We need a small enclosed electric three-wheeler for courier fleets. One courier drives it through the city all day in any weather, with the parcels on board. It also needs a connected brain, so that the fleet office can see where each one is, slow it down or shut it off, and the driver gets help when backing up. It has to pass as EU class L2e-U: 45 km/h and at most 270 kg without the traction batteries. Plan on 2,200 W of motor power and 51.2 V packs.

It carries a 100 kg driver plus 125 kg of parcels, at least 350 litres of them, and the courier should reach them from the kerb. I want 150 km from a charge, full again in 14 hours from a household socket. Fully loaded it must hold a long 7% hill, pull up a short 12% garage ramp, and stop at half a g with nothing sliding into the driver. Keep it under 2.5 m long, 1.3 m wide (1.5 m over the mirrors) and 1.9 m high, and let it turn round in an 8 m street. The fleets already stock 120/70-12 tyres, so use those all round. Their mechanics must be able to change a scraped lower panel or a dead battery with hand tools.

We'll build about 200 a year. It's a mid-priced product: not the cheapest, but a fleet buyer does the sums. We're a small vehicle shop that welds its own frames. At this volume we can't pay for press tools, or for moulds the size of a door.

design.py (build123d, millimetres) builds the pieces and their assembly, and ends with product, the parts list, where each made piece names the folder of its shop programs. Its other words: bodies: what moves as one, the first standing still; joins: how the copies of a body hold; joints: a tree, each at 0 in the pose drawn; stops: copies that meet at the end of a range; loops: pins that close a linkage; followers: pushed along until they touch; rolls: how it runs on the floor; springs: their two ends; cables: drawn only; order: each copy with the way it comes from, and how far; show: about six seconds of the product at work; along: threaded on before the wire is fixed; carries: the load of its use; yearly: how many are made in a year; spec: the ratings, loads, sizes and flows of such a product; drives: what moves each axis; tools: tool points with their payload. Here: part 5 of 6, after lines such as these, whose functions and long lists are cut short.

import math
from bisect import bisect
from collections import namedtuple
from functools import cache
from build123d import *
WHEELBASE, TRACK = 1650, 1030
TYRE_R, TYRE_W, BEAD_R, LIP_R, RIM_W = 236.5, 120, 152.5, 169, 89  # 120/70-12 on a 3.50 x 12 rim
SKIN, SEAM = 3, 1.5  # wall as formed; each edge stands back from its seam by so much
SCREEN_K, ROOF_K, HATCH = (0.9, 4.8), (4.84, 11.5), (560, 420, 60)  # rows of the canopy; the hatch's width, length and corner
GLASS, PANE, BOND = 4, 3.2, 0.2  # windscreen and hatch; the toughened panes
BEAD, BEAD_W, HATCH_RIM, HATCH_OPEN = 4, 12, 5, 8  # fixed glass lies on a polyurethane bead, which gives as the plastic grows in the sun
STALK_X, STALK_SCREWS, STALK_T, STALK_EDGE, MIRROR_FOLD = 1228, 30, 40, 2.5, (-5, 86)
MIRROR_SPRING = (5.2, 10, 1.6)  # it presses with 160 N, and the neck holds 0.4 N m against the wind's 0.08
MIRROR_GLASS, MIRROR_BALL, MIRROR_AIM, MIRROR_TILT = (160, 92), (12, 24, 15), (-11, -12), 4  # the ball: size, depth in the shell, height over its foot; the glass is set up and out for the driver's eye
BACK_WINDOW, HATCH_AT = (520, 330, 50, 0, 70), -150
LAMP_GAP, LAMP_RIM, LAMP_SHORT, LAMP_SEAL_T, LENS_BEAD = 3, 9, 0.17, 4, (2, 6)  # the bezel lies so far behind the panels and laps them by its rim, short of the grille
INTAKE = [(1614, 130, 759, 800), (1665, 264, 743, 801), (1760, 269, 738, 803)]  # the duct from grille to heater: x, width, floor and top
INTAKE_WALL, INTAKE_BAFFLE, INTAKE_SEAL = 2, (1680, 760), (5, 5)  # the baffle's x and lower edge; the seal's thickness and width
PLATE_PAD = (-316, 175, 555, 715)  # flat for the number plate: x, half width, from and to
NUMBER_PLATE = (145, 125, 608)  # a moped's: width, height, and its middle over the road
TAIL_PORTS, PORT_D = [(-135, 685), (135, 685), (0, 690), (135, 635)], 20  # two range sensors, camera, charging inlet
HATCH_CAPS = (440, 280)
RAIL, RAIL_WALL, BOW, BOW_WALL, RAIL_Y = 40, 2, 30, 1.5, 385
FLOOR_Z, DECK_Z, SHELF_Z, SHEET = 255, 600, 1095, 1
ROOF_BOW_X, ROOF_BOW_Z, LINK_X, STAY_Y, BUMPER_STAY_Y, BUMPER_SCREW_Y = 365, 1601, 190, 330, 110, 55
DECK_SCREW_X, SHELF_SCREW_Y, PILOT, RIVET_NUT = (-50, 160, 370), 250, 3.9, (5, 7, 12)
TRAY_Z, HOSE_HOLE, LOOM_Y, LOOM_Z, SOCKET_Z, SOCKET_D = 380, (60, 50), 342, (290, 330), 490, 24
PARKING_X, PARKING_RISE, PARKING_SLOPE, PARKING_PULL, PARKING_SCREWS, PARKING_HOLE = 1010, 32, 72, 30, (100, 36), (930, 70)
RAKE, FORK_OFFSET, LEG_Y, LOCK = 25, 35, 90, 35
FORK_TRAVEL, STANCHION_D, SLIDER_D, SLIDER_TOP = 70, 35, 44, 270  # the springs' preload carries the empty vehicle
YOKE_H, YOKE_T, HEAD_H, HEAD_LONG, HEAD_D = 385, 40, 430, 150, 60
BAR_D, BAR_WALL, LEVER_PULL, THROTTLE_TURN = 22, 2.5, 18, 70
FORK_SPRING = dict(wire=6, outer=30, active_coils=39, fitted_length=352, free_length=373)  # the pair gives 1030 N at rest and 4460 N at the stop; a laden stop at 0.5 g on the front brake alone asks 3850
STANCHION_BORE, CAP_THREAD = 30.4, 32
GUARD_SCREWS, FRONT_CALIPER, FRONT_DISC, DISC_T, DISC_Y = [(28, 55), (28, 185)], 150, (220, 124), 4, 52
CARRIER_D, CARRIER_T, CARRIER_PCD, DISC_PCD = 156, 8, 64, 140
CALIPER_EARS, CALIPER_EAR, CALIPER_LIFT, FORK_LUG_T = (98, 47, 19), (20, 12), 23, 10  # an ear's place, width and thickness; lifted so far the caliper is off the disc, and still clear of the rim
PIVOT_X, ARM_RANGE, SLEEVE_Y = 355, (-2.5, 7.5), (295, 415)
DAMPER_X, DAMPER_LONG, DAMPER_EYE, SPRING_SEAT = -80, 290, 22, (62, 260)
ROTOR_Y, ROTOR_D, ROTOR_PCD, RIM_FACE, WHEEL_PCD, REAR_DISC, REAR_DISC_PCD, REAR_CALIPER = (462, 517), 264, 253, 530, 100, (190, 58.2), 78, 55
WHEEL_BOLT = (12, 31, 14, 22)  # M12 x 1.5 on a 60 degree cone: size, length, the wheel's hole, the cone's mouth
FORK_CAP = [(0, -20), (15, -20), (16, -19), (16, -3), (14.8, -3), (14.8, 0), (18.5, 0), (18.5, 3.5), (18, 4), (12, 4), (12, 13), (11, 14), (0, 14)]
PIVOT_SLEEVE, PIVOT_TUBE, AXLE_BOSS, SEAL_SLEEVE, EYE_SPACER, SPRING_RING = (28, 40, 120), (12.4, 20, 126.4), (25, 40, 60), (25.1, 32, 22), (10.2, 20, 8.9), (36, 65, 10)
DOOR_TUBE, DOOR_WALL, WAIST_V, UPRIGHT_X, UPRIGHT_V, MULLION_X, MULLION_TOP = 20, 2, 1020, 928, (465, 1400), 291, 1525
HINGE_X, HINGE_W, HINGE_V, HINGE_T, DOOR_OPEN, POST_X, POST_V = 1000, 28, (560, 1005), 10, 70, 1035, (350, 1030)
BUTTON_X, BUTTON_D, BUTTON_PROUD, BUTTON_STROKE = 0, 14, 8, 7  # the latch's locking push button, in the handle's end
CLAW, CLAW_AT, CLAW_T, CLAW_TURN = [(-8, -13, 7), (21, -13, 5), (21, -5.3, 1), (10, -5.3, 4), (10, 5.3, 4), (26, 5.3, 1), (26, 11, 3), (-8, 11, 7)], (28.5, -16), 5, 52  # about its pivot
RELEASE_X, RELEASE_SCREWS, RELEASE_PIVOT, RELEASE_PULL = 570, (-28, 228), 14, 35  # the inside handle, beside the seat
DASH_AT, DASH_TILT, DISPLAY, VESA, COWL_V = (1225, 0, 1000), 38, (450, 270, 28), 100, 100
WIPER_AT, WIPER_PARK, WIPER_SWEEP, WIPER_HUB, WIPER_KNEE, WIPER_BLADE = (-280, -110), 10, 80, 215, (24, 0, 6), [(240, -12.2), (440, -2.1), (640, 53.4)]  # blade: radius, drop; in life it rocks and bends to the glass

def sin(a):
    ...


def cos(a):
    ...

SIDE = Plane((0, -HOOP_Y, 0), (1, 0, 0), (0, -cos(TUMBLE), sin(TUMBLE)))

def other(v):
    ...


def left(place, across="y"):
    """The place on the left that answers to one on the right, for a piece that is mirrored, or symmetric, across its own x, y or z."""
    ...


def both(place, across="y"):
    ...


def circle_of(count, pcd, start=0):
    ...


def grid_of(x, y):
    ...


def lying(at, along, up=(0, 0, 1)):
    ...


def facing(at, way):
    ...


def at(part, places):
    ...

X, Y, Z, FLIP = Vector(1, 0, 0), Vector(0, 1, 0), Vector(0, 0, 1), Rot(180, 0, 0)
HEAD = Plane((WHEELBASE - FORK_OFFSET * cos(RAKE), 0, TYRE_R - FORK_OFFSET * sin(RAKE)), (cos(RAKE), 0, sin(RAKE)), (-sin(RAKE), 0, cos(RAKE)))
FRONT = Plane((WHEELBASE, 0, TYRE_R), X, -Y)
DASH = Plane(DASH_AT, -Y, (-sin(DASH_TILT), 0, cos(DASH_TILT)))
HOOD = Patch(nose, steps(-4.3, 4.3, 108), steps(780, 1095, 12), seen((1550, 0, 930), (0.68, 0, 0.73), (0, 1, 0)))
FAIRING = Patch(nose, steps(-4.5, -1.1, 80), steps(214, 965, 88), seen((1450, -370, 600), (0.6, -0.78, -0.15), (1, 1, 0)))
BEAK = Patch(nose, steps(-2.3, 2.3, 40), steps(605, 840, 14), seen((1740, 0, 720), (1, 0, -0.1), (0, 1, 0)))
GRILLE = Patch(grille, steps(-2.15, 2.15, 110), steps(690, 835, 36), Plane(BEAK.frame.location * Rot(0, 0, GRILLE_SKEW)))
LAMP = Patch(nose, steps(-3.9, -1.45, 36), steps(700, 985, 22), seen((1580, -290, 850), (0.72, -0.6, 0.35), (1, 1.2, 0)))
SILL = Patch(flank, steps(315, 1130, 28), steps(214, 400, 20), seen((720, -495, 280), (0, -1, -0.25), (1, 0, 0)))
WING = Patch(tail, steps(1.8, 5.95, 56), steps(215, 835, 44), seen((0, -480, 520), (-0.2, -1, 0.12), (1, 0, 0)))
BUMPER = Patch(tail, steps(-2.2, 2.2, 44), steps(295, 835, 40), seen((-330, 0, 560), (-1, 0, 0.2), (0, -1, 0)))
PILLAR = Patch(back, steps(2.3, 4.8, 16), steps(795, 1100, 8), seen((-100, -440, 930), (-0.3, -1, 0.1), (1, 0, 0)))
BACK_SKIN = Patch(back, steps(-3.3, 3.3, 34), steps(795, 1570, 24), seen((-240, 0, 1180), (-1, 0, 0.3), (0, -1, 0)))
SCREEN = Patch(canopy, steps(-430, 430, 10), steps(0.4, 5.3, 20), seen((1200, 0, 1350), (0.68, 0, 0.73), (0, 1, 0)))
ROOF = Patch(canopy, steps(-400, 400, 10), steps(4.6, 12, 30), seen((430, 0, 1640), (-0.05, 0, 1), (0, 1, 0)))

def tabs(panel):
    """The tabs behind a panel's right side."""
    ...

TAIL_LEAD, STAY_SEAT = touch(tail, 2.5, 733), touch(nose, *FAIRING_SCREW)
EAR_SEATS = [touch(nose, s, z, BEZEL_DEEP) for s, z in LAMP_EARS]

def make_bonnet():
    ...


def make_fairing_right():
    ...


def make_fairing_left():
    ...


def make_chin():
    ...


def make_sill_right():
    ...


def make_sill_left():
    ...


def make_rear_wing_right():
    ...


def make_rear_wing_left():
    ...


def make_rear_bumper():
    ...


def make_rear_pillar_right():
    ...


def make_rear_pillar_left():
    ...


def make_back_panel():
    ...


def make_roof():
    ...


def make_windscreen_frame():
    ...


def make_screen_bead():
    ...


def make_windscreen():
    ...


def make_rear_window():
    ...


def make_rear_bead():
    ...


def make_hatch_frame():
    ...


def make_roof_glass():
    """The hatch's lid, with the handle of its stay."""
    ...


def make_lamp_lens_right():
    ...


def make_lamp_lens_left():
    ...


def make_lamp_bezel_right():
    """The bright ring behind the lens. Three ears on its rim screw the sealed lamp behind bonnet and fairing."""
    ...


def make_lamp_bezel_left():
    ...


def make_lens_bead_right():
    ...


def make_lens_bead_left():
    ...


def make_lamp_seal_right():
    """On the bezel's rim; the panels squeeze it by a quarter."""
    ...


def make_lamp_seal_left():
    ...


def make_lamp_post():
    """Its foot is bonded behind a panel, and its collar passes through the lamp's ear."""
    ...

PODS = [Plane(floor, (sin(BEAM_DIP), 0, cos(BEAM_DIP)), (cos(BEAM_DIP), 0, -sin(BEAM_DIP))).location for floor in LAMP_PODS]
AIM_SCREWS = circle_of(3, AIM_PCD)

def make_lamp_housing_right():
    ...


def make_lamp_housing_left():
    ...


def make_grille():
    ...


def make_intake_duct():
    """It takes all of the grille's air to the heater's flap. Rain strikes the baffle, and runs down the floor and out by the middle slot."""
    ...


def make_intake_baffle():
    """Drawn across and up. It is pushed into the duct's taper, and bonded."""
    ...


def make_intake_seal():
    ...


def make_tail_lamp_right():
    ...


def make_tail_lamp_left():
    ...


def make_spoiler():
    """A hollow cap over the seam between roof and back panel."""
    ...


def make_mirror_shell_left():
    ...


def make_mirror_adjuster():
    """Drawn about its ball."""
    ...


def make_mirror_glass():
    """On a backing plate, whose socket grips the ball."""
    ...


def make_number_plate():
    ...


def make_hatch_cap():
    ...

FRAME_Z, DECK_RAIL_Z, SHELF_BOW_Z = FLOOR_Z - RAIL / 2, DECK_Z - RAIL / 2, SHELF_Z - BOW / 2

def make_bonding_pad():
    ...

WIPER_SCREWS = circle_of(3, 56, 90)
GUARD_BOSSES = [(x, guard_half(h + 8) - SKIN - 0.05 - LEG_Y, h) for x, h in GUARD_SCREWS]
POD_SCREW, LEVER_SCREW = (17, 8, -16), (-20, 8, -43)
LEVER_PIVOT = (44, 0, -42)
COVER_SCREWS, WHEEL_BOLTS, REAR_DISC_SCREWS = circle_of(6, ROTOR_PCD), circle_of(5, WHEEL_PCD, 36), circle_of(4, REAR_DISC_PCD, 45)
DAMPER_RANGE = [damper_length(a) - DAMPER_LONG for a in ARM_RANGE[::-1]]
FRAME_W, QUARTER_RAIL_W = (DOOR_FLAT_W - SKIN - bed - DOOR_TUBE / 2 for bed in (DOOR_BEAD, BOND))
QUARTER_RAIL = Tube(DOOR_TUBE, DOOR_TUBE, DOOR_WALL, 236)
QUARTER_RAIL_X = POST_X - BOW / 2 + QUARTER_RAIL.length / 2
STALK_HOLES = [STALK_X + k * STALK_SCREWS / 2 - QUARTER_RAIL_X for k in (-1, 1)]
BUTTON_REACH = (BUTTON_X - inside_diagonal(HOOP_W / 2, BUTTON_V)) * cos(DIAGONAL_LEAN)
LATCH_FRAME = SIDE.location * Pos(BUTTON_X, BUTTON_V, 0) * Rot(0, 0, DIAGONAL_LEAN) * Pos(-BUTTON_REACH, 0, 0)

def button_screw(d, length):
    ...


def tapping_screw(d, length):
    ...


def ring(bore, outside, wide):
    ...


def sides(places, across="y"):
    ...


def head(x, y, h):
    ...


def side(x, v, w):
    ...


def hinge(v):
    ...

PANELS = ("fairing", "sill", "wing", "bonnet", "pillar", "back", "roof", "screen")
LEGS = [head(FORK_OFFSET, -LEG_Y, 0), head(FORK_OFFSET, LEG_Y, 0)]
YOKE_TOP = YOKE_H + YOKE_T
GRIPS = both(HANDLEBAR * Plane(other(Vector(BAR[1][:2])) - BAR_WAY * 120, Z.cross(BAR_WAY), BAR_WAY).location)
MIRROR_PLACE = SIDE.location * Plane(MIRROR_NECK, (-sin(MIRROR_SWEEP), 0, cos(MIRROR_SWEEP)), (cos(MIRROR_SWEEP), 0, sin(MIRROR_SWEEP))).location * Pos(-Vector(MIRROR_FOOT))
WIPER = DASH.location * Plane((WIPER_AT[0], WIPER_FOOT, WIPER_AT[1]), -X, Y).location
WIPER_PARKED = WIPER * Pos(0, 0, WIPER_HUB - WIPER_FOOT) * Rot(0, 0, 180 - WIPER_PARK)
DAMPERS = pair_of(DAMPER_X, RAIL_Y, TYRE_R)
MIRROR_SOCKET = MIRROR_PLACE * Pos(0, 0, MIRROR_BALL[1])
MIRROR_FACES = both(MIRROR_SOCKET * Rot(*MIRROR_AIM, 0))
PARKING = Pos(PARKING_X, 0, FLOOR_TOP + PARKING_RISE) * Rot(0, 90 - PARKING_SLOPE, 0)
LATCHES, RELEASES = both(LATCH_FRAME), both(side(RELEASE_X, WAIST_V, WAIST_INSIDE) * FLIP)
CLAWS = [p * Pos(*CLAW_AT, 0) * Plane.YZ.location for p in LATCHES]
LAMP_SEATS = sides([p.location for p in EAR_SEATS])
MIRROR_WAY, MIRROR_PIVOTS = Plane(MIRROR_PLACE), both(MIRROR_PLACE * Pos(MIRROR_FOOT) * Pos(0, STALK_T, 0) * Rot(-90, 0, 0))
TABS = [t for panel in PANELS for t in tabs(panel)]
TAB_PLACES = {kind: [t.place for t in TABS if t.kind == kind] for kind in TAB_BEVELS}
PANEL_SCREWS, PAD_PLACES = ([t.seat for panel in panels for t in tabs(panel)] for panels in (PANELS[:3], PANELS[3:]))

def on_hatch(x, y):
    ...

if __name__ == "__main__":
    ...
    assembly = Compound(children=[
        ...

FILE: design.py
        left(MIRROR_PLACE) * make_mirror_shell_left(),  # Mirror shell left-1
        *at(make_mirror_adjuster(), both(MIRROR_SOCKET)),  # Mirror adjuster

        *at(make_mirror_glass(), MIRROR_FACES),  # Mirror glass
        *at(ring(*MIRROR_SPRING), MIRROR_PIVOTS),  # Mirror spring
        *at(tapping_screw(4.8, 55), [p * Pos(0, 0, MIRROR_SPRING[2]) for p in MIRROR_PIVOTS]),  # Mirror screw
        *at(tapping_screw(4.2, 19), sides([side(QUARTER_RAIL_X + x, WAIST_V, QUARTER_RAIL_W + DOOR_TUBE / 2 - QUARTER_RAIL.wall) * FLIP for x in STALK_HOLES])),  # Stalk screw

        *at(make_bonding_pad(), sides(PAD_PLACES)),  # Bonding pad
        FAIRING.frame.location * make_fairing_right(),  # Fairing right-1
        left(FAIRING.frame) * make_fairing_left(),  # Fairing left-1
        SILL.frame.location * make_sill_right(),  # Sill right-1
        left(SILL.frame) * make_sill_left(),  # Sill left-1
        WING.frame.location * make_rear_wing_right(),  # Rear wing right-1
        left(WING.frame) * make_rear_wing_left(),  # Rear wing left-1
        *at(button_screw(5, 10), sides(PANEL_SCREWS)),  # Panel screw
        *at(button_screw(5, 10), both(STAY_SEAT.offset(0.06))),  # Fairing screw
        WING.frame.location * make_tail_lamp_right(),  # Tail lamp right-1
        left(WING.frame) * make_tail_lamp_left(),  # Tail lamp left-1
        BUMPER.frame.location * make_rear_bumper(),  # Rear bumper-1
        lying((PLATE_PAD[0] - 0.05 - SHEET / 2, 0, NUMBER_PLATE[2]), -Y, -X) * make_number_plate(),  # Number plate-1
        *at(tapping_screw(4.8, 16), [facing((PLATE_PAD[0] - 0.05 - SHEET, k * BUMPER_SCREW_Y, DECK_RAIL_Z), -X) for k in (-1, 1)]),  # Bumper screw
        PILLAR.frame.location * make_rear_pillar_right(),  # Rear pillar right-1
        left(PILLAR.frame) * make_rear_pillar_left(),  # Rear pillar left-1
        BACK_SKIN.frame.location * make_back_panel(),  # Back panel-1
        BACK_SKIN.frame.location * make_rear_bead(),  # Rear bead-1
        BACK_SKIN.frame.location * make_rear_window(),  # Rear window-1
        ROOF.frame.location * make_roof(),  # Roof-1
        ROOF.frame.location * make_hatch_frame(),  # Hatch frame-1
        ROOF.frame.location * make_roof_glass(),  # Roof glass-1
        *at(make_hatch_cap(), [on_hatch(x, y) for y, x in grid_of(*HATCH_CAPS)]),  # Hatch cap
        Pos(0, 0, 0) * make_spoiler(),  # Spoiler-1
        SCREEN.frame.location * make_windscreen_frame(),  # Windscreen frame-1
        SCREEN.frame.location * make_screen_bead(),  # Screen bead-1
        SCREEN.frame.location * make_windscreen(),  # Windscreen-1
        HOOD.frame.location * make_bonnet(),  # Bonnet-1
        GRILLE.frame.location * make_grille(),  # Grille-1
        Pos(0, 0, 0) * make_intake_duct(),  # Intake duct-1
        lying((INTAKE_BAFFLE[0] + INTAKE_WALL / 2, 0, 0), Y, X) * make_intake_baffle(),  # Intake baffle-1
        lying((INTAKE[0][0] - INTAKE_SEAL[0] / 2, 0, 0), Y, X) * make_intake_seal(),  # Intake seal-1
        BEAK.frame.location * make_chin(),  # Chin-1
        LAMP.frame.location * make_lamp_bezel_right(),  # Lamp bezel right-1
        left(LAMP.frame) * make_lamp_bezel_left(),  # Lamp bezel left-1
        PODS[0] * make_lamp_housing_right(),  # Lamp housing right-1
        left(PODS[0]) * make_lamp_housing_left(),  # Lamp housing left-1
        LAMP.frame.location * make_lamp_lens_right(),  # Lamp lens right-1
        left(LAMP.frame) * make_lamp_lens_left(),  # Lamp lens left-1
        LAMP.frame.location * make_lens_bead_right(),  # Lens bead right-1
        left(LAMP.frame) * make_lens_bead_left(),  # Lens bead left-1
        LAMP.frame.location * make_lamp_seal_right(),  # Lamp seal right-1
        left(LAMP.frame) * make_lamp_seal_left(),  # Lamp seal left-1
        *at(make_lamp_post(), LAMP_SEATS),  # Lamp post
        *at(ring(5.3, 15, 1.2), [p * Pos(0, 0, -0.1) * FLIP for p in LAMP_SEATS]),  # Lamp washer
        *at(button_screw(5, 6), [p * Pos(0, 0, -1.3) * FLIP for p in LAMP_SEATS]),  # Lamp screw
    ])


# ---------------------------------------------------------------- Parts list. "Hoop foot x4" is four copies; of these the first half are on the right.

PIECES, COUNT = {}, {}


def listed(names):
    for item in names.split(", "):
        name, _, count = item.partition(" x")
        COUNT[name] = int(count or 1)
        yield name


def made(material, finish, names):
    PIECES.update({name: {"folder": name.lower().replace(" ", "_"), "material": material, "finish": finish} for name in listed(names)})


def bought(names, what, finish=None, material=None, grams=None, threads=()):
    words = {"bought": what, "finish": finish, "material": material, "grams": grams, "threads": list(threads)}
    PIECES.update({name: {k: v for k, v in words.items() if v} for name in listed(names)})


def thread(male, d, pitch, start, along, length):
    return {"male": male, "d": d, "pitch": pitch, "from": Vector(start), "to": Vector(start) + along * length}


def clamp_thread(screw, length):
    return [thread(False, 4, 0.7, (screw[0], -0.75, screw[2]), -Y, length)]


YELLOW, BLACK, SATIN, TINT = "#f5b800 paint", "#0e0f12 paint", "#26282c plastic", "#141c48 glass"
STEEL, ALLOY = "mild steel S235", "aluminium 6061-T6"

made(STEEL, BLACK, "Side hoop x2, Pivot cross, Side rail x2, Cross member x5, Pack bearer x4, Backbone, Down tube, Head tube, Head gusset x2, Riser x2, Deck rail x2, Deck link x2, Stay x2")
made(STEEL, BLACK, "Cargo guard, Shelf bearer, Back bow, Header bow, Knee tube, Cowl tube, Bumper stay x2, Bumper bar, Hoop foot x4, Pivot lug x4, Damper lug x4, Hinge post x2, Hinge plate x4")
made(STEEL, BLACK, "Quarter rail x2, Striker plate x2, Floor, Toe board, Bulkhead, Tray, Tray end, Seat lug x2, Display plate, Wiper plate, Hinge tie x2, Foot gusset x2, Fairing stay x2")
made(STEEL, BLACK, "Nose plate, Tail floor, Wheelhouse wall x2, Wheelhouse front x2, Belt anchor x3, Pack stop x3, Pack guide x2, Rail cap x6, Post cap x4, Arm cap x4")
made("aluminium 5052-H32", BLACK, "Seat box, Seat box front")
made(ALLOY, BLACK, "Seat rail")
made(STEEL, BLACK, ", ".join(f"{kind} x{2 * len(places)}" for kind, places in TAB_PLACES.items()))
made("structural steel S355", BLACK, "Handlebar, Roof bow, Waist rail right, Waist rail left")
made(STEEL, BLACK, "Column, Swan neck, Bar plate, Arm tube x2, Pivot sleeve x2, Axle boss x2, Caliper plate x2, Torque plate x2")
made(STEEL, BLACK, "Door upright x2, Mullion x2, Door bow x2, Hinge leaf x4, Latch plate x2")
made("alloy steel 42CrMo4", "blackened steel", "Stem, Front axle, Motor axle x2")
made("stainless steel 303", "stainless steel", "Pivot tube x2, Seal sleeve x2")
made("stainless steel 420", "stainless steel", "Front disc, Rear disc x2")
made("spring steel", "spring steel", "Fork spring x2")
made("spring steel", BLACK, "Rear spring x2")
made(ALLOY, "aluminium", "Yoke, Fork cap x2, Wheel spacer x2, Hub tube, Eye spacer x8, Spring ring x2, Cargo deck, Shelf")
made(ALLOY, "#17181b paint", "Inner cover x2, Outer cover x2")
made(ALLOY, "#b0141c paint", "Disc carrier")
made("acetal (POM)", "white plastic", "Pivot bush x4")
made("ABS", YELLOW, "Door skin right, Door skin left, Quarter panel right, Quarter panel left, Bonnet, Chin, Roof, Rear pillar right, Rear pillar left, Back panel")
made("ABS", SATIN, "Fairing right, Fairing left, Sill right, Sill left, Rear wing right, Rear wing left, Rear bumper, Windscreen frame, Dashboard, Door liner x2, Door rib x2")
made("PC", "clear", "Lamp lens right, Lamp lens left")
made("rubber EPDM", "black rubber", "Pane gasket x2, Light gasket x2")
made("ABS", YELLOW, "Spoiler, Mudguard, Mirror shell right, Mirror shell left")
made("ABS", "#c9ccd2 paint", "Lamp bezel right, Lamp bezel left")
made("ABS", "#141518 plastic", "Grille, Intake duct, Intake baffle, Door handle right, Door handle left, Lamp housing right, Lamp housing left")
made("acetal (POM)", "#141518 plastic", "Mirror stalk x2")
made("PA12", "#141518 plastic", "Board case, Board lid")
made("FR4", "#1c6b34 plastic", "Body board")

for names, size in [
    ("Pinch screw x4", "ISO4762 M8x45"), ("Caliper screw x4", "ISO4762 M8x16"), ("Front caliper screw x2", "ISO4762 M8x20"), ("Cover screw x24", "ISO4762 M5x16"), ("Unit screw x18, Front unit screw x6", "ISO4762 M4x8"), ("Display screw x4", "ISO4762 M4x14"), ("Clamp screw x4", "ISO4762 M4x16"),
    ("Seat screw x4, Wiper screw x3", "ISO4762 M6x12"), ("Carrier screw x4, Rear disc screw x8", "ISO7380 M8x20"), ("Front disc screw x6", "ISO7380 M6x12"), ("Earth screw x2", "ISO4762 M4x6"),
    ("Mudguard screw x4", "ISO7380 M6x16"), ("Belt bolt x3", "ISO4017 M10x20"), ("Panel screw x18, Fairing screw x2", "ISO7380 M5x10"), ("Column screw x2", "ISO4762 M8x35"), ("Pivot bolt x2", "ISO4017 M12x160"),
    ("Damper bolt x4", "ISO4017 M10x70"), ("Latch screw x8", "ISO7380 M6x25"), ("Striker screw x4", "ISO7380 M8x12"), ("Striker washer x4", "ISO7089 M8"), ("Lamp screw x6", "ISO7380 M5x6"), ("Damper nut x4", "ISO7040 M10"), ("Pivot nut x2", "ISO7040 M12"),
    ("Front axle nut x2", "ISO7040 M14"), ("Axle nut x2", "ISO10511 M20x1.5"), ("Axle washer x2", "ISO7089 M20"), ("Head nut x2, Plug nut x3", "ISO4035 M24x1.5"), ("Projector screw x12", "ISO4762 M4x20"), ("Projector washer x12", "ISO7089 M4"), ("Panel nut x7", "ISO4035 M20x1.5"),
    ("Seat nut x4", "CLINCH M6"), ("Tray nut x20, Front unit nut x6", "CLINCH M4"), ("Door stop x4", "ISO2338 10x22"), ("Cap ring x2", "ORING 29.5x1.5"), ("Board screw x4", "TAPPING 2.9x13"), ("Mirror screw x2", "TAPPING 4.8x55"),
    ("Parking screw x4, Deck screw x6, Shelf screw x4, Bumper screw x2, Demister screw x2, Release screw x4", "TAPPING 4.8x16"), ("Horn screw, Wiper plate screw x2", "ISO4762 M5x12"), ("Tee screw", "TAPPING 4.8x25"), ("Handle screw x4", "TAPPING 4.2x25"), ("Stalk screw x4", "TAPPING 4.2x19"),
    ("Front bearing inner x2, Front bearing outer x2", "BEARING 6202"), ("Inboard bearing inner x2, Inboard bearing outer x2", "BEARING 6205"), ("Outboard bearing inner x2, Outboard bearing outer x2", "BEARING 6204"),
]:
    bought(names, size)

FORK_LEG, DAMPER, MOTOR = "telescopic fork leg, 35 mm, 70 mm travel, oil damped", "hydraulic damper, 290 mm between rubber-bushed 10 mm eyes, threaded body", "frameless outer-rotor brushless motor 48 V 1100 W, stator 235 x 35, 36 slots, 40 poles, with Hall sensors and thermistor"
NECK = [thread(True, PORT_D, 1.5, (0, 0, 0), -Z, 20)]
bought("Lower head cone", "taper roller bearing 32006, 30 x 55 x 17", "steel", "steel", 110)
bought("Lower head cup", PIECES["Lower head cone"]["bought"], "steel", "steel", 60)
bought("Upper head cone", "taper roller bearing 32005, 25 x 47 x 15", "steel", "steel", 70)
bought("Upper head cup", PIECES["Upper head cone"]["bought"], "steel", "steel", 40)
bought("Lower dust seal", "steering head dust shield, 30 mm", "zinc steel", "steel", 20)
bought("Upper dust seal", "steering head dust shield, 25 mm", "zinc steel", "steel", 22)
bought("Lip seal x2", "shaft seal 32 x 47 x 7", "black rubber", "rubber NBR", 14)
bought("Stanchion x2", FORK_LEG, "chrome", "steel", 600, [thread(False, CAP_THREAD, 1.5, (0, 0, YOKE_TOP - 3), -Z, 21)])
for name, k, grams in (("Slider right", -1, 850), ("Slider left", 1, 680)):
    bought(name, FORK_LEG, "#b9bcc2 paint", "aluminium", grams, [thread(False, 6, 1, (x, k * y, h), Y * -k, 16) for x, y, h in GUARD_BOSSES])
bought("Damper body x2", DAMPER, BLACK, "steel", 620, [thread(True, SPRING_RING[0], 1.5, (0, 0, 30), Z, 45)])
bought("Damper rod x2", DAMPER, "chrome", "steel", 480)
bought("Front rim", "cast wheel 3.50 x 12 with 120/70-12 tubeless tyre", "#c4c7cc paint", "aluminium", 2850, [thread(False, 8, 1.25, (x, y, DISC_Y - DISC_T / 2 - CARRIER_T), -Z, 16) for x, y in circle_of(4, CARRIER_PCD, 45)])
bought("Front tyre", PIECES["Front rim"]["bought"], "black rubber", "rubber", 3300)
bought("Rear rim x2", "cast wheel 3.50 x 12, 5 x 100 with 60 degree seats, with 120/70-12 tubeless tyre", "#aeb1b8 paint", "aluminium", 2650)
bought("Rear tyre x2", PIECES["Rear rim"]["bought"], "black rubber", "rubber", 3450)
for name in ("Front rim", "Rear rim"):
    PIECES[name]["inside"] = BLACK
bought("Wheel bolt x10", "wheel bolt M12 x 1.5 x 22, class 10.9, 60 degree cone seat", "zinc steel", "steel", 55, [thread(True, WHEEL_BOLT[0], 1.5, (0, 0, -9), -Z, WHEEL_BOLT[1] - 9)])
for names, what, grams in (("Caliper", "floating two-piston hydraulic brake caliper with pads and carrier", 700), ("Rear caliper right, Rear caliper left", "floating hydraulic brake caliper with pads, carrier and a cable parking arm", 850)):
    bought(names, what, "#b9bcc2 paint", "aluminium", grams, [thread(False, 8, 1.25, (CALIPER_EARS[0], k * CALIPER_EARS[1], CALIPER_EARS[2]), -Z, CALIPER_EAR[1]) for k in (-1, 1)])
bought("Brake tee", "three-way union for brake hoses, M10 x 1", "brass", "brass", 70)
bought("Parking ratchet", "parking brake lever with ratchet, release button and balancer for two cables", BLACK, "steel", 350)
bought("Parking lever", PIECES["Parking ratchet"]["bought"], BLACK, "steel", 380)
bought("Motor key x2", "parallel key DIN 6885 A 8 x 7 x 22", "steel", "steel", 9)
bought("Stem key", "parallel key DIN 6885 A 6 x 6 x 32", "steel", "steel", 9)
bought("Axle bung x2", "cable bung for a 14 mm bore and a 12.5 mm cable", "black rubber", "rubber EPDM", 1)
bought("Master cylinder x2", "brake master cylinder with lever, return spring and stop-lamp switch, clamps on a 22 mm bar", BLACK, "aluminium", 260, clamp_thread(LEVER_SCREW, 9))
bought("Brake lever x2", PIECES["Master cylinder"]["bought"], "aluminium", "aluminium", 60)
bought("Throttle housing", "twist throttle, Hall sensor 5 V, with return spring, idle switch and reverse switch, clamps on a 22 mm bar", SATIN, "PA6", 90, clamp_thread(POD_SCREW, 11))
bought("Twist grip", PIECES["Throttle housing"]["bought"], "black rubber", "PA6", 80)
bought("Switch pod", "handlebar switch 12 V for lamps, main beam, indicators, horn, wiper and washer, clamps on a 22 mm bar", SATIN, "PA6", 110, clamp_thread(POD_SCREW, 11))
bought("Grip", "handlebar grip, 22 mm", "black rubber", "rubber", 70)
bought("Stator x2", MOTOR, "copper", "steel", 5400)
bought("Magnet ring x2", MOTOR, BLACK, "steel", 2500, [thread(False, 5, 0.8, (x, y, z), Z * k, 14) for x, y in COVER_SCREWS for z, k in zip(ROTOR_Y, (1, -1))])
bought("Battery pack x3", "LiFePO4 battery pack 51.2 V 84 Ah with protection board, thermistor, heater and its own switch", "#3a3f47 paint", "steel", 33000)
bought("Pack plug x3", "floating blind-mate battery plug 80 V 75 A with CAN contacts", SATIN, "PA6", 70, [thread(True, SOCKET_D, 1.5, (0, 0, 0), -Z, 20)])
bought("Earth lug x2", "toothed ring terminal M4, 2.5 mm2", "tin", "copper", 1)
bought("Rivet nut x3", "blind rivet nut M5, flush head, for a 7 mm hole", "zinc steel", "steel", 2, [thread(False, 5, 0.8, (0, 0, 0), Z, RIVET_NUT[2])])  # drawn without the bulge that setting gives it
bought("Horn", "disc horn 12 V 20 W", BLACK, "steel", 160)
bought("Controller x2", "brushless motor controller 48 V, 45 A from the battery, 150 A in the phases for 30 s and then 90 A, regenerative, CAN", "aluminium", "aluminium", 1500)
bought("Fuse box", "fuse box 80 V with three 60 A pack fuses, 100 A main fuse, 10 and 30 A branch fuses, precharge resistor, and a switched bar with two 50 A fuses and one of 15 A", SATIN, "PA6", 750)
bought("Contactor", "contactor 80 V 150 A, coil 12 V 6 W", SATIN, "PA6", 420)
bought("Converter", "DC-DC converter 48 V to 13.8 V, 300 W", "aluminium", "aluminium", 620)
bought("Charger", "on-board charger 58.4 V 21 A with mains fuse, double insulated", "aluminium", "aluminium", 2400)
bought("Backup battery", "sealed lead battery 12 V 7 Ah with blade fuses on its terminals", SATIN, "ABS", 2300)
bought("Computer", "vehicle computer 12 V 12 W with LTE modem and satellite receiver", "aluminium", "aluminium", 520)
bought("Antenna", "LTE and satellite antenna on an adhesive foot, with twin coaxial lead", SATIN, "ABS", 60)
bought("Junction box", "relay and fuse box 12 V with network switch", SATIN, "PA6", 650)
bought("Climate unit", "cabin air heater 48 V 500 W with fan, fresh-air flap, 12 V relay, thermostat and thermal fuse", SATIN, "PP", 1600)
bought("Demister", "demister nozzle 240 mm for a 46 mm hose", SATIN, "PP", 90)
bought("Washer tank", "screen washer tank 0.9 l with pump 12 V 20 W", "white plastic", "HDPE", 240)
bought("Heater switch", "three-position rocker switch 12 V 2 A", SATIN, "PA6", 15, NECK)
bought("Display", "19 inch full-HD display 12 V 20 W with speakers and microphone", "#101216 plastic", "ABS", 3200, [thread(False, 4, 0.7, (u, v, -DISPLAY[2]), Z, 10) for u, v in grid_of(VESA, VESA)])
bought("Tablet", "8 inch tablet in its charging dock, 12 V 10 W", "#101216 plastic", "ABS", 480)
bought("Key switch", "key switch 12 V 2 A", "chrome", "zinc", 70, NECK)
bought("Stop button", "emergency stop button 12 V 3 A, latching", "red plastic", "PA6", 45, NECK)
bought("Range sensor x2", "ultrasonic range sensor 12 V 0.3 W", SATIN, "PA6", 20, NECK)
bought("Rear camera", "rear-view camera 12 V 1 W", SATIN, "PA6", 30, NECK)
bought("Charging inlet", "charging inlet 16 A with cap, and a switch that the plug opens", SATIN, "PA6", 60, NECK)
bought("Front camera", "recording camera 12 V 2 W on an adhesive foot", SATIN, "ABS", 70)
bought("Projector x4", "LED headlamp projector 12 V 10 W with amber indicator ring", "chrome", "aluminium", 110, [thread(False, 4, 0.7, (x, y, 0), Z, 10) for x, y in AIM_SCREWS])
bought("Aiming spring x12", "compression spring 0.8 x 6.3, 16 long when free, 4.6 N/mm", "stainless steel", "spring steel", 0.5)
bought("Tail lamp right, Tail lamp left", "LED tail, stop and indicator lamp 12 V 3 W on an adhesive foot", "#a01016 plastic", "acrylic", 110)
bought("Wiper motor", "wiper gear motor 12 V 40 W, worm drive, 80 degree sweep, self-parking, with a washer jet through its spindle", BLACK, "steel", 1150, [thread(False, 6, 1, (x, y, 0), Z, 12) for x, y in WIPER_SCREWS])
bought("Wiper spindle", PIECES["Wiper motor"]["bought"], "steel", "steel", 40)
bought("Wiper arm", "hinged wiper arm with its spring and a 400 mm blade", BLACK, "steel", 260)
bought("Wiper hub", PIECES["Wiper arm"]["bought"], BLACK, "zinc", 50)
bought("Seat", "driver's seat with occupancy mat", "#1b1c20 plastic", "PP", 7600)
bought("Belt reel", "three-point seat belt with inertia reel, tongue and end bracket", SATIN, "steel", 650)
bought("Belt webbing", PIECES["Belt reel"]["bought"], "#1b1c20 plastic", "fabric", 130)
bought("Belt end", PIECES["Belt reel"]["bought"], "zinc steel", "steel", 60)
bought("Belt buckle", "seat belt buckle on a stalk", SATIN, "steel", 200)
bought("Seat knob x4", "knurled thumb screw DIN 464 M8 x 10, class 8.8, with a nylon locking patch", "zinc steel", "steel", 55, [thread(True, 8, 1.25, (0, 0, 0), -Z, 10)])
bought("Latch x2", "two-stage rotary door latch to ECE R11, with key-locking push button and cable release", "zinc steel", "steel", 340)
bought("Latch claw x2", PIECES["Latch"]["bought"], "zinc steel", "steel", 22)
bought("Latch button x2", PIECES["Latch"]["bought"], "chrome", "zinc", 60)
bought("Striker x2", "door striker with a hardened, headed 10 mm pin", "zinc steel", "steel", 55)
bought("Release handle x2", "inside door pull with sprung release lever and Bowden cable", SATIN, "PA6-GF30", 75)
bought("Release lever x2", PIECES["Release handle"]["bought"], "#c9ccd2 paint", "PA6-GF30", 20)
bought("Circlip x2", "circlip DIN 472, 52 x 2", "spring steel", "spring steel", 8)
PIECES["Circlip"]["flexible"] = True
bought("Wave washer x2", "wave spring washer 20.3 x 27.5, 3 high when free, 90 N as fitted", "spring steel", "spring steel", 1)
bought("Pack pad x2", "EPDM sponge strip 15 x 6, self-adhesive", "black rubber", "foam", 8)
bought("Intake seal", "EPDM sponge strip 5 x 5, self-adhesive", "black rubber", "foam", 2)
bought("Lamp seal right, Lamp seal left", "EPDM sponge strip 5.5 x 4, self-adhesive", "black rubber", "foam", 3)
bought("Projector boot x4", "lamp boot for a 24 mm neck in a 27 mm hole, with breather membrane", "black rubber", "silicone", 1)
bought("Lamp post x6", "bonding nut M5 on an 18 mm foot", "zinc steel", "steel", 3, [thread(False, 5, 0.8, (0, 0, 0), Z, SKIN + LAMP_GAP - BOND / 2)])
bought("Lamp washer x6", "large washer ISO 7093, 5.3 x 15 x 1.2", "zinc steel", "steel", 1.5)
bought("Hinge screw x4", "shoulder screw ISO 7379 10 x 16, M8", "blackened steel", "steel", 22, [thread(True, 8, 1.25, (0, 0, 0), -Z, 13)])
bought("Mudguard washer x4", "large washer ISO 7093, 6.4 x 18 x 1.6", "zinc steel", "steel", 3)
bought("Tray grommet x4", "cable grommet for a 25 mm hole in 1.5 mm sheet", "black rubber", "rubber EPDM", 2)
bought("Sheet grommet x13", "cable grommet for a 25 mm hole in 1 mm sheet", "black rubber", "rubber EPDM", 2)
bought("Hinge spring x4", "disc spring stack, three of 20 x 10.2 x 1.25 in series, 5.25 high when free", "spring steel", "spring steel", 7)
bought("Mirror spring x2", "disc spring stack, three of 10 x 5.2 x 0.4 in series, 2.1 high when free", "spring steel", "spring steel", 1)
bought("Hinge washer x4", "bronze thrust washer 10 x 20 x 1.5", "bronze", "phosphor bronze", 2)
bought("Door seal right, Door seal left", "EPDM sponge wedge strip 8 x 14, self-adhesive", "black rubber", "foam", 75)
bought("Seam seal right, Seam seal left", "EPDM strip 16.5 x 3, self-adhesive along one edge", "black rubber", "rubber EPDM", 60)
bought("Bonding pad x24", "bed of polyurethane adhesive, 18 x 18 x 3", "black rubber", "rubber", 1)  # a bead of the same runs all along these panels' edges, and bonds and seals them to the hoops
for names, grams in (("Screen bead", 140), ("Rear bead", 95), ("Quarter bead right, Quarter bead left", 45), ("Door bead right, Door bead left", 230), ("Lens bead right, Lens bead left", 13)):
    bought(names, f"bead of elastic polyurethane adhesive for the {names.split(' bead')[0].lower()}", "black rubber", "rubber", grams)
bought("Handle spacer x4", "nylon spacer 4.5 x 12 x 3", "white plastic", "PA6", 0.3)
bought("Guard mesh", "welded steel wire mesh 80 x 80 x 3, cut to size", BLACK, "steel", 880)
bought("Number plate", "moped number plate 145 x 125, blank", "white paint", "aluminium", 50)
bought("Reflector x2", "amber side reflector, 44 mm, self-adhesive", "#f5a800 plastic", "acrylic", 5)
bought("Hatch frame", "pop-up roof hatch 560 x 420: ASA frame with seal, front hinges and notched stay, lid of tinted toughened glass", SATIN, "ASA", 420)
bought("Roof glass", PIECES["Hatch frame"]["bought"], TINT, "glass", 2400)
bought("Hatch cap x4", "self-adhesive dome cap, 22 mm, over a bolt of the hatch's hinges and stay", "#c9ccd2 paint", "ABS", 3)
bought("Mirror glass x2", "convex mirror glass 160 x 92 on a sprung friction ball adjuster", "chrome", "glass", 95)
bought("Mirror adjuster x2", PIECES["Mirror glass"]["bought"], SATIN, "ABS", 10)
bought("Windscreen", "laminated windscreen, 4 mm, tinted", TINT, "glass", 5400)
for names, grams in (("Door pane x2", 1960), ("Door light x2", 905), ("Quarter pane right, Quarter pane left", 610), ("Rear window", 1560)):
    bought(names, f"toughened glass, {PANE} mm, tinted, cut for the {names.split(',')[0].split(' x')[0].lower().removesuffix(' right')}", TINT, "glass", grams)


def every(names, half=None):
    """The copies of these pieces: all, or the right (0) or left (1) half of each. "Tab A-2" is that copy, and * stands for right or left."""
    found = []
    for name in names.replace("*", SIDES[half or 0]).split(", "):
        if name not in COUNT:
            found.append(name)
            continue
        copies = [f"{name}-{k + 1}" for k in range(COUNT[name])]
        n = len(copies) // 2
        found += copies if half is None or not n else copies[half * n:][:n]
    return found


SIDES = ("right", "left")


# ---------------------------------------------------------------- Joins
# Every machine screw that has no nylon-insert nut goes in with thread-locker, but the seat's knobs, which have a nylon patch, and the lamps' aiming screws, which their springs lock; the motor covers' spigots get liquid gasket

def join(kind, names, to, half=None):
    return [[a, b, kind] for a in every(names, half) for b in every(to, half)]


BONDED = [name for panel, name in zip(PANELS[3:], ("Bonnet", "Rear pillar *", "Back panel", "Roof", "Windscreen frame")) for _ in tabs(panel)]


def tab_copies(h):
    return [every(t.kind, h)[[u.kind for u in TABS[:k]].count(t.kind)] for k, t in enumerate(TABS)]


def joins_of_side(h):
    return [j for kind, names, to in [
        ("weld", "Side rail, Riser, Pivot lug", "Pivot cross"),
        ("weld", "Cross member-5, Cross member-1, Hoop foot, Floor", "Side rail"),
        ("weld", "Pivot cross, Cross member-5, Floor", "Pack bearer"),
        ("weld", "Cross member-2, Cross member-3, Cross member-4, Riser, Deck link, Damper lug", "Deck rail"),
        ("weld", "Hoop foot, Deck link, Back bow, Roof bow, Header bow, Knee tube, Cowl tube, Hinge post, Hinge tie, Striker plate, Tab A, Tab B, Tab C, Tab D", "Side hoop"),
        ("weld", f"Hinge plate, Hinge tie, Post cap-{2 * h + 1}", "Hinge post"),
        ("weld", f"Post cap-{2 * h + 2}", "Bumper bar"),
        *[("weld", cap, tube) for cap, tube in zip(every("Rail cap", h), ("Side rail", "Pivot cross", "Deck rail"))],
        ("weld", "Foot gusset", "Down tube, Backbone, Cross member-1"),
        ("weld", "Fairing stay", "Toe board"),
        ("weld", "Pack guide", f"Pack bearer-{2 * h + 1}"),
        ("weld", "Seat lug", f"Pack bearer-{2 * h + 2}"),
        ("weld", "Quarter rail", f"Hinge plate-{2 * h + 2}"),
        ("weld", "Head gusset", "Head tube, Down tube"),
        ("weld", "Stay", "Cross member-2, Back bow"),
        ("weld", "Bumper stay", "Cross member-2, Bumper bar"),
        ("weld", f"Bulkhead, Belt anchor-{h + 1}, Wheelhouse wall", "Riser"),
        ("weld", "Tail floor, Wheelhouse wall", "Deck rail"),
        ("weld", "Wheelhouse front", "Wheelhouse wall, Side hoop"),
        ("weld", "Tail floor", "Bumper stay"),
        ("weld", "Wheelhouse wall", "Floor"),
        ("weld", "Pivot sleeve, Axle boss, Caliper plate, Torque plate, Arm cap", "Arm tube"),
        ("weld", "Waist rail *, Door bow, Hinge leaf", "Door upright"),
        ("weld", f"Mullion, Door bow, Latch plate, Hinge leaf-{2 * h + 2}", "Waist rail *"),
        ("weld", "Latch plate", "Door bow"),
        ("press", "Front bearing outer", "Front rim"),
        ("press", "Pivot bush", "Pivot sleeve"),
        ("press", "Cap ring", "Fork cap"),  # stretched into its groove
        ("press", "Stator, Axle bung, Inboard bearing inner", "Motor axle"),
        ("snap", "Circlip", "Inner cover"),
        ("press", "Inboard bearing outer, Lip seal", "Inner cover"),
        ("press", "Outboard bearing outer", "Outer cover"),
        *[("press", f"Door stop-{2 * h + k}", f"Hinge plate-{2 * h + k}") for k in (1, 2)],
        ("clamp", "Stanchion", "Yoke"),
        ("clamp", "Master cylinder", "Handlebar"),
        ("glue", "Door upright, Waist rail *, Mullion, Door bow, Door rib", "Door bead *"),
        ("glue", "Door rib", "Door upright"),
        ("glue", "Door bead *, Pane gasket, Light gasket", "Door skin *"),
        ("glue", "Door pane", "Pane gasket"),
        ("glue", "Door light", "Light gasket"),
        ("glue", "Door liner", "Door bow, Door upright, Waist rail *"),
        ("glue", "Door seal *", "Side hoop"),
        ("glue", "Quarter rail, Quarter bead *, Door seal *, Seam seal *", "Quarter panel *"),
        ("glue", "Quarter pane *", "Quarter bead *"),
        ("glue", "Mirror adjuster", "Mirror shell *"),
        ("glue", "Reflector", "Mudguard"),
        ("glue", "Tail lamp *", "Rear wing *"),
        ("glue", "Lamp housing *, Lens bead *, Lamp seal *", "Lamp bezel *"),
        ("glue", "Lamp lens *", "Lens bead *"),
        *[("glue", post, panel) for post, panel in zip(every("Lamp post", h), ("Fairing *", "Bonnet", "Fairing *"))],
        *[("glue", f"{tab_copy}, {panel}", pad_copy) for tab_copy, pad_copy, panel in zip(tab_copies(h)[len(PANEL_SCREWS):], every("Bonding pad", h), BONDED)],
    ] for j in join(kind, names, to, h)]


JOINS = [j for kind, names, to in [
    ("weld", "Backbone", "Cross member-5, Cross member-1"),
    ("weld", "Down tube", "Cross member-1, Backbone, Head tube, Knee tube, Toe board"),
    ("weld", "Nose plate", "Toe board, Head tube"),
    ("weld", "Toe board", "Floor"),
    ("weld", "Bulkhead", "Floor, Cross member-4"),
    ("weld", "Seat box front", "Seat box, Seat rail"),
    ("weld", "Pack stop", "Cross member-5"),
    ("weld", "Floor", "Cross member-5, Cross member-1, Backbone"),
    ("weld", "Belt anchor-3", "Roof bow"),
    ("weld", "Cargo guard", "Cross member-4, Shelf bearer, Guard mesh"),
    ("weld", "Tray", "Cross member-2, Cross member-3, Cross member-4, Tray end, Bulkhead"),
    ("weld", "Display plate", "Cowl tube"),
    ("weld", "Swan neck", "Column"),
    ("weld", "Bar plate", "Swan neck, Handlebar"),
    ("press", "Stem", "Yoke, Lower head cone"),
    ("press", "Lower head cup, Upper head cup", "Head tube"),
    ("press", "Seat nut", "Seat box"),
    ("press", "Tray nut", "Tray"),
    ("press", "Front unit nut-1, Front unit nut-2, Front unit nut-3, Front unit nut-4", "Toe board"),
    ("press", "Front unit nut-5, Front unit nut-6", "Nose plate"),
    ("press", "Rivet nut-1", "Down tube"),
    ("press", "Rivet nut-2, Rivet nut-3", "Cowl tube"),
    ("press", "Wiper hub", "Wiper spindle"),  # a nut draws it onto a knurled cone
    ("clamp", "Column", "Stem"),
    ("clamp", "Throttle housing, Switch pod", "Handlebar"),
    ("rests", "Battery pack", "Floor"),  # between their guides; the seat box shuts them in and its pads hold them down
    ("glue", "Pack pad", "Seat box"),
    ("glue", "Antenna", "Roof bow"),
    ("glue", "Intake duct", "Grille, Intake baffle, Intake seal"),
    ("glue", "Grip", "Handlebar"),
    ("glue", "Dashboard", "Cowl tube, Tablet"),
    ("glue", "Front camera", "Header bow"),
    ("glue", "Rear bead", "Back panel, Rear window"),
    ("glue", "Hatch frame, Spoiler", "Roof"),
    ("glue", "Hatch cap", "Roof glass"),
    ("glue", "Screen bead", "Windscreen frame, Windscreen"),
    ("glue", "Grille", "Bonnet, Chin"),
] for j in join(kind, names, to)] + joins_of_side(0) + joins_of_side(1)


# ---------------------------------------------------------------- What moves

def sided(v, half):
    return other(v) if half else Vector(v)


def spot(place, *point):
    return (place * Pos(*point)).position


def bodies_of_side(h):
    s = SIDES[h]
    return {
        f"{s} arm": every("Arm tube, Arm cap, Wave washer, Pivot sleeve, Axle boss, Caliper plate, Torque plate, Pivot bush, Motor axle, Motor key, Axle bung, Stator, Inboard bearing inner, Outboard bearing inner, Seal sleeve, Axle washer, Axle nut", h)
        + every("Eye spacer", h)[:2] + every("Damper bolt", h)[:1] + every("Damper nut", h)[:1] + every("Rear caliper *, Caliper screw", h),
        f"{s} wheel": every("Magnet ring, Inner cover, Outer cover, Inboard bearing outer, Outboard bearing outer, Circlip, Lip seal, Cover screw, Rear disc, Rear disc screw, Rear rim, Rear tyre, Wheel bolt", h),
        f"{s} damper": every("Damper body, Spring ring", h),
        f"{s} damper rod": every("Damper rod", h),
        f"{s} door": every("Door skin *, Door upright, Waist rail *, Mullion, Door bow, Hinge leaf, Latch plate, Door rib, Door bead *, Pane gasket, Light gasket, Door pane, Door light, Door liner", h)
        + every("Door handle *, Handle spacer, Handle screw, Latch, Latch screw, Release handle, Release screw", h),
        f"{s} latch": every("Latch claw", h),
        f"{s} button": every("Latch button", h),
        f"{s} release": every("Release lever", h),
        f"{s} brake": every("Brake lever", h),
        f"{s} mirror": every("Mirror shell *, Mirror adjuster, Mirror screw, Mirror spring", h),
        f"{s} mirror glass": every("Mirror glass", h),
    }


BODIES = {
    "frame": every("Pivot cross"),
    "steering": every("Yoke, Stem, Stem key, Pinch screw, Lower dust seal, Lower head cone, Upper head cone, Upper dust seal, Head nut, Column, Column screw, Swan neck, Bar plate, Handlebar")
    + every("Master cylinder, Throttle housing, Switch pod, Grip, Clamp screw, Stanchion, Fork cap, Cap ring, Fork spring"),
    "fork": every("Slider right, Slider left, Front axle, Front axle nut, Wheel spacer, Hub tube, Front bearing inner, Caliper, Front caliper screw, Mudguard, Mudguard washer, Mudguard screw, Reflector"),
    "front wheel": every("Front rim, Front tyre, Front bearing outer, Disc carrier, Front disc, Carrier screw, Front disc screw"),
    "throttle": every("Twist grip"),
    "parking brake": every("Parking lever"),
    "wiper": every("Wiper spindle, Wiper hub"),
    "blade": every("Wiper arm"),
    "hatch": every("Roof glass, Hatch cap"),
    **bodies_of_side(0), **bodies_of_side(1),
}


def joint(name, kind, on, point, axis, span=None, **more):
    return {"name": name, "type": kind, "on": on, "moves": name, "at": point, "axis": axis, **({"range": span} if span else {}), **more}


def joints_of_side(h):
    s, turn, eye = SIDES[h], -1 if h else 1, DAMPERS[h].position
    return [
        joint(f"{s} arm", "hinge", "frame", sided((PIVOT_X, -RAIL_Y, TYRE_R), h), Y, ARM_RANGE),
        joint(f"{s} wheel", "hinge", f"{s} arm", sided((0, -TRACK / 2, TYRE_R), h), Y),
        joint(f"{s} damper", "hinge", f"{s} arm", eye, Y),  # the bolts clamp the eyes' steel sleeves, and their rubber bushes twist
        joint(f"{s} damper rod", "slide", f"{s} damper", eye, Z, DAMPER_RANGE),
        joint(f"{s} door", "hinge", "frame", sided(hinge(HINGE_V[0]).position, h), sided(SIDE.y_dir, h) * turn, (0, DOOR_OPEN), after={f"{s} button": BUTTON_STROKE}, holds_by=every(f"Hinge spring-{2 * h + 1}, Hinge leaf-{2 * h + 1}")),
        joint(f"{s} latch", "hinge", f"{s} door", CLAWS[h].position, -Plane(CLAWS[h]).z_dir, (0, CLAW_TURN)),
        joint(f"{s} button", "slide", f"{s} door", spot(LATCHES[h], BUTTON_REACH, 0, 0), -Plane(LATCHES[h]).z_dir, (0, BUTTON_STROKE), holds_by="hand"),
        joint(f"{s} release", "hinge", f"{s} door", spot(RELEASES[h], 0, 0, RELEASE_PIVOT), -Plane(RELEASES[h]).y_dir, (0, RELEASE_PULL), holds_by="hand"),
        joint(f"{s} brake", "hinge", "steering", spot(GRIPS[h], *LEVER_PIVOT), -Plane(GRIPS[h]).y_dir, (0, LEVER_PULL), holds_by="hand"),
        joint(f"{s} mirror", "hinge", "frame", MIRROR_PIVOTS[h].position, sided(MIRROR_WAY.y_dir, h) * turn, MIRROR_FOLD, holds_by=every("Mirror spring, Mirror stalk", h)),
        joint(f"{s} mirror glass", "ball", f"{s} mirror", MIRROR_FACES[h].position, Plane(MIRROR_FACES[h]).z_dir, {way: (-MIRROR_TILT, MIRROR_TILT) for way in ("tilt", "lean", "turn")}, holds_by=every("Mirror glass, Mirror adjuster", h)),
    ]

JOINTS = [
    joint("steering", "hinge", "frame", head(0, 0, HEAD_H).position, HEAD.z_dir, (-LOCK, LOCK), holds_by="hand"),
    joint("fork", "slide", "steering", head(FORK_OFFSET, 0, SLIDER_TOP).position, HEAD.z_dir, (0, FORK_TRAVEL)),
    joint("front wheel", "hinge", "fork", FRONT.origin, Y),
    joint("throttle", "hinge", "steering", GRIPS[0].position, Plane(GRIPS[0]).z_dir, (0, THROTTLE_TURN), holds_by="hand"),
    joint("parking brake", "hinge", "frame", PARKING.position, -Y, (0, PARKING_PULL), holds_by=every("Parking lever, Parking ratchet")),
    joint("wiper", "hinge", "frame", WIPER.position, -DASH.y_dir, (0, WIPER_SWEEP)),
    joint("blade", "hinge", "wiper", spot(WIPER_PARKED, *WIPER_KNEE), -Plane(WIPER_PARKED).y_dir, (-4, 5)),
    joint("hatch", "hinge", "frame", ROOF.frame.from_local_coords((0, HATCH_AT - HATCH[1] / 2, -30)), Y, (0, HATCH_OPEN), holds_by=every("Roof glass, Hatch frame")),
    *joints_of_side(0), *joints_of_side(1),
]


def stop(name, value, between, half=None):
    return {"joint": name, "at": value, "between": every(between, half)}


STOPS = [stop("steering", -LOCK, "Yoke, Head gusset-1"), stop("steering", LOCK, "Yoke, Head gusset-2"), *[stop("fork", k, "Slider right, Stanchion-1") for k in (0, FORK_TRAVEL)]]
for h, s in enumerate(SIDES):
    STOPS += [stop(f"{s} arm", k, "Damper rod, Damper body", h) for k in ARM_RANGE] + [stop(f"{s} damper rod", k, "Damper rod, Damper body", h) for k in DAMPER_RANGE]
    STOPS += [stop(f"{s} door", DOOR_OPEN, f"Hinge leaf-{2 * h + 1}, Door stop-{2 * h + 1}"), stop(f"{s} button", BUTTON_STROKE, "Latch button, Latch", h)]
FORK_SEAT = YOKE_TOP + FORK_CAP[0][1]
SPRINGS = [{"copy": f"Fork spring-{h + 1}", "from": ["fork", spot(LEGS[h], 0, 0, FORK_SEAT - FORK_SPRING["fitted_length"])], "to": ["steering", spot(LEGS[h], 0, 0, FORK_SEAT)]} for h in (0, 1)]
SPRINGS += [{"copy": f"Rear spring-{h + 1}", "from": [f"{s} damper", spot(DAMPERS[h], 0, 0, SPRING_SEAT[0])], "to": [f"{s} damper rod", spot(DAMPERS[h], 0, 0, SPRING_SEAT[1])]} for h, s in enumerate(SIDES)]


# ---------------------------------------------------------------- Order of assembly

def put(names, *moves, half=None, together=False):
    """Each copy comes in by the moves, which are read from its place outward and drawn for the right side."""
    moves, copies = [sided(m, half) for m in moves], every(names, half)
    way = {"path": moves} if moves[1:] else {"from": moves[0].normalized(), "travel": moves[0].length} if moves else {}
    return [{"put": c, **way} for c in ([copies] if together else [[c] for c in copies])]


def unit_in(names, *moves, half=None):
    return put(names, *moves, half=half, together=True)


def pairs(names, *moves):
    return [step for h in (0, 1) for step in put(names, *moves, half=h)]


def group(name, steps, *moves, half=None):
    name = name if half is None else f"{SIDES[half]} {name}"
    return [{"group": name, "steps": [step for run in steps for step in run]}, *put("@" + name, *moves, half=half)]


def each_by(names, ways, half, *onward):
    return [step for copy, way in zip(every(names, half), ways) for step in put(copy, way, *onward, half=half)]


OUT, UP_HEAD, AHEAD = SIDE.z_dir, HEAD.z_dir, HEAD.x_dir
BAR_END, PIN_WAY = Plane(GRIPS[0]).z_dir, Plane(LATCH_FRAME).x_dir


def side_frame(h):
    return group("side frame", [
        put("Side hoop", half=h), put(f"Hinge post, Hinge tie, Post cap-{2 * h + 1}, Striker plate", -OUT * 50, half=h), put("Hinge plate, Quarter rail", OUT * 60, half=h),
        each_by(", ".join(tab_copies(h)), [Plane(t.place).x_dir * 40 for t in TABS], h),
    ], OUT * 200, half=h)


def rear_corner(h):
    side_put = lambda names, *moves: put(names, *moves, half=h)
    bush, spacers, screws = every("Pivot bush", h), every("Eye spacer", h), every("Cover screw", h)
    damper_eye_in = lambda k: side_put(", ".join(spacers[2 * k:][:2]), -X * 100) + side_put(every("Damper bolt", h)[k], -Y * 90) + side_put(every("Damper nut", h)[k], Y * 30)
    motor = group("motor", [
        side_put("Motor axle"), side_put("Motor key", -X * 20), unit_in("Stator, Magnet ring", -Y * 80, half=h),
        group("inner cover", [side_put("Inner cover"), unit_in("Inboard bearing inner, Inboard bearing outer", -Y * 30, half=h), side_put("Circlip", -Y * 20), side_put("Lip seal", Y * 20)], Y * 150, half=h), side_put("Wave washer", -Y * 30),
        group("outer cover", [side_put("Outer cover"), unit_in("Outboard bearing inner, Outboard bearing outer", Y * 30, half=h)], -Y * 40, half=h),
        side_put(", ".join(screws[:6]), Y * 30), side_put(", ".join(screws[6:]), -Y * 30), side_put("Seal sleeve, Rear disc, Rear disc screw", Y * 130),
    ], -Y * 120, half=h)
    return [
        *group("trailing arm", [
            side_put("Arm tube"), side_put("Pivot sleeve, Axle boss, Caliper plate", -Y * 140), side_put("Torque plate", Y * 20), each_by("Arm cap", (-X * 80, X * 20), h),
            side_put(bush[0], Y * 50), side_put(bush[1] + ", Pivot tube", -Y * 140),
            group("coil-over", [unit_in("Damper body, Damper rod", half=h), side_put("Rear spring, Spring ring", -Z * 290)], -X * 150, half=h), damper_eye_in(0), motor, side_put("Axle washer, Axle nut, Axle bung", Y * 50),
            side_put("Rear caliper *", Vector(cos(REAR_CALIPER), 0, sin(REAR_CALIPER)) * 80), side_put("Caliper screw", Y * 30),
        ], -Z * 400, half=h),
        *side_put("Pivot bolt", -Y * 180), *side_put("Pivot nut", Y * 40), *damper_eye_in(1),
    ]


def door_of(h):
    """The striker is screwed on while the hung door is held ajar, and set to its latch."""
    side_put = lambda names, *moves: put(names, *moves, half=h)
    ajar = {copy: sided(OUT * 120, h) for body in ("door", "latch", "button", "release") for copy in BODIES[f"{SIDES[h]} {body}"]}
    return [
        *side_put("Hinge washer", SIDE.y_dir * 20),
        *group("hung door", [
            side_put("Door upright"), side_put("Waist rail *, Mullion, Door bow, Hinge leaf, Latch plate", -OUT * 60), side_put("Door rib, Door bead *, Handle spacer, Door skin *", OUT * 80),
            side_put("Pane gasket, Light gasket, Door pane, Door light, Door liner", -OUT * 80), side_put("Door handle *", OUT * 40), side_put("Handle screw", -OUT * 80),
            unit_in("Latch, Latch claw, Latch button", -OUT * 120, half=h), side_put("Latch screw", -PIN_WAY * 60), unit_in("Release handle, Release lever", -OUT * 40, half=h), side_put("Release screw", -OUT * 60),
        ], OUT * 300, half=h),
        *[{**step, "aside": ajar} for step in side_put("Striker, Striker washer, Striker screw", PIN_WAY * 40)],
        *side_put("Hinge spring, Hinge screw", SIDE.y_dir * 32, OUT * 100), *side_put("Door stop", SIDE.y_dir * 30, X * 20, OUT * 100),
        *group("quarter", [side_put("Quarter panel *"), side_put("Seam seal *, Quarter bead *, Quarter pane *", -OUT * 40)], X * 8, OUT * 100, half=h),
        *group("mirror", [side_put("Mirror shell *"), unit_in("Mirror adjuster, Mirror glass", -MIRROR_WAY.z_dir * 60, half=h), side_put("Mirror stalk, Mirror spring, Mirror screw", MIRROR_WAY.y_dir * 80)], OUT * 60, half=h),
        *side_put("Stalk screw", -OUT * 42, -X * 130, Y * 60, Z * 200, Y * 200, X * 500),
    ]


def lamp_posts(h, ears):
    return [step for k in ears for step in put(every("Lamp post", h)[k], -EAR_SEATS[k].z_dir * 20, half=h)]


def front_corner(h):
    """The sealed lamp goes in under the bonnet from the side, and is swung out onto its post; the fairing follows."""
    pull, beam, inward = LAMP.frame.z_dir, Plane(PODS[0]).z_dir, [-p.z_dir * 20 for p in EAR_SEATS]
    lamp, fitting = group("headlamp", [
        put("Lamp housing *", half=h), put("Projector boot", -beam * 20, half=h), put("Aiming spring, Projector", beam * 200, half=h), put("Projector washer, Projector screw", -beam * 40, half=h),
        put("Lamp bezel *, Lamp seal *, Lens bead *, Lamp lens *", pull * 60, half=h),
    ], (-4, -9, -24), (200, -300, 0), half=h)
    return [
        lamp, {**fitting, "turn": {"at": sided((1705, -178, 0), h), "axis": Z, "angle": 3 if h else -3}},
        *group("fairing", [put("Fairing *", half=h), lamp_posts(h, (0, 2))], FAIRING.frame.z_dir * 200, half=h),
        *[step for name in ("Lamp washer", "Lamp screw") for step in each_by(name, inward, h, (-140, 70, -20), -X * 600, -Y * 500)], *put("Fairing screw", STAY_SEAT.z_dir * 20, half=h),
    ]


INTAKE_GROUP = group("intake", [put("Intake duct"), put("Intake baffle", X * 90), put("Intake seal", -X * 20)], -X * 60)
FRONT_WHEEL = group("front wheel", [
    unit_in("Front rim, Front tyre"), unit_in("Front bearing inner, Front bearing outer", -Y * 40, half=0), put("Hub tube", Y * 100), unit_in("Front bearing inner, Front bearing outer", -Y * 40, half=1),
    pairs("Wheel spacer", -Y * 50), put("Disc carrier, Carrier screw, Front disc, Front disc screw", -Y * 60),
], -UP_HEAD * 320 - AHEAD * 240)
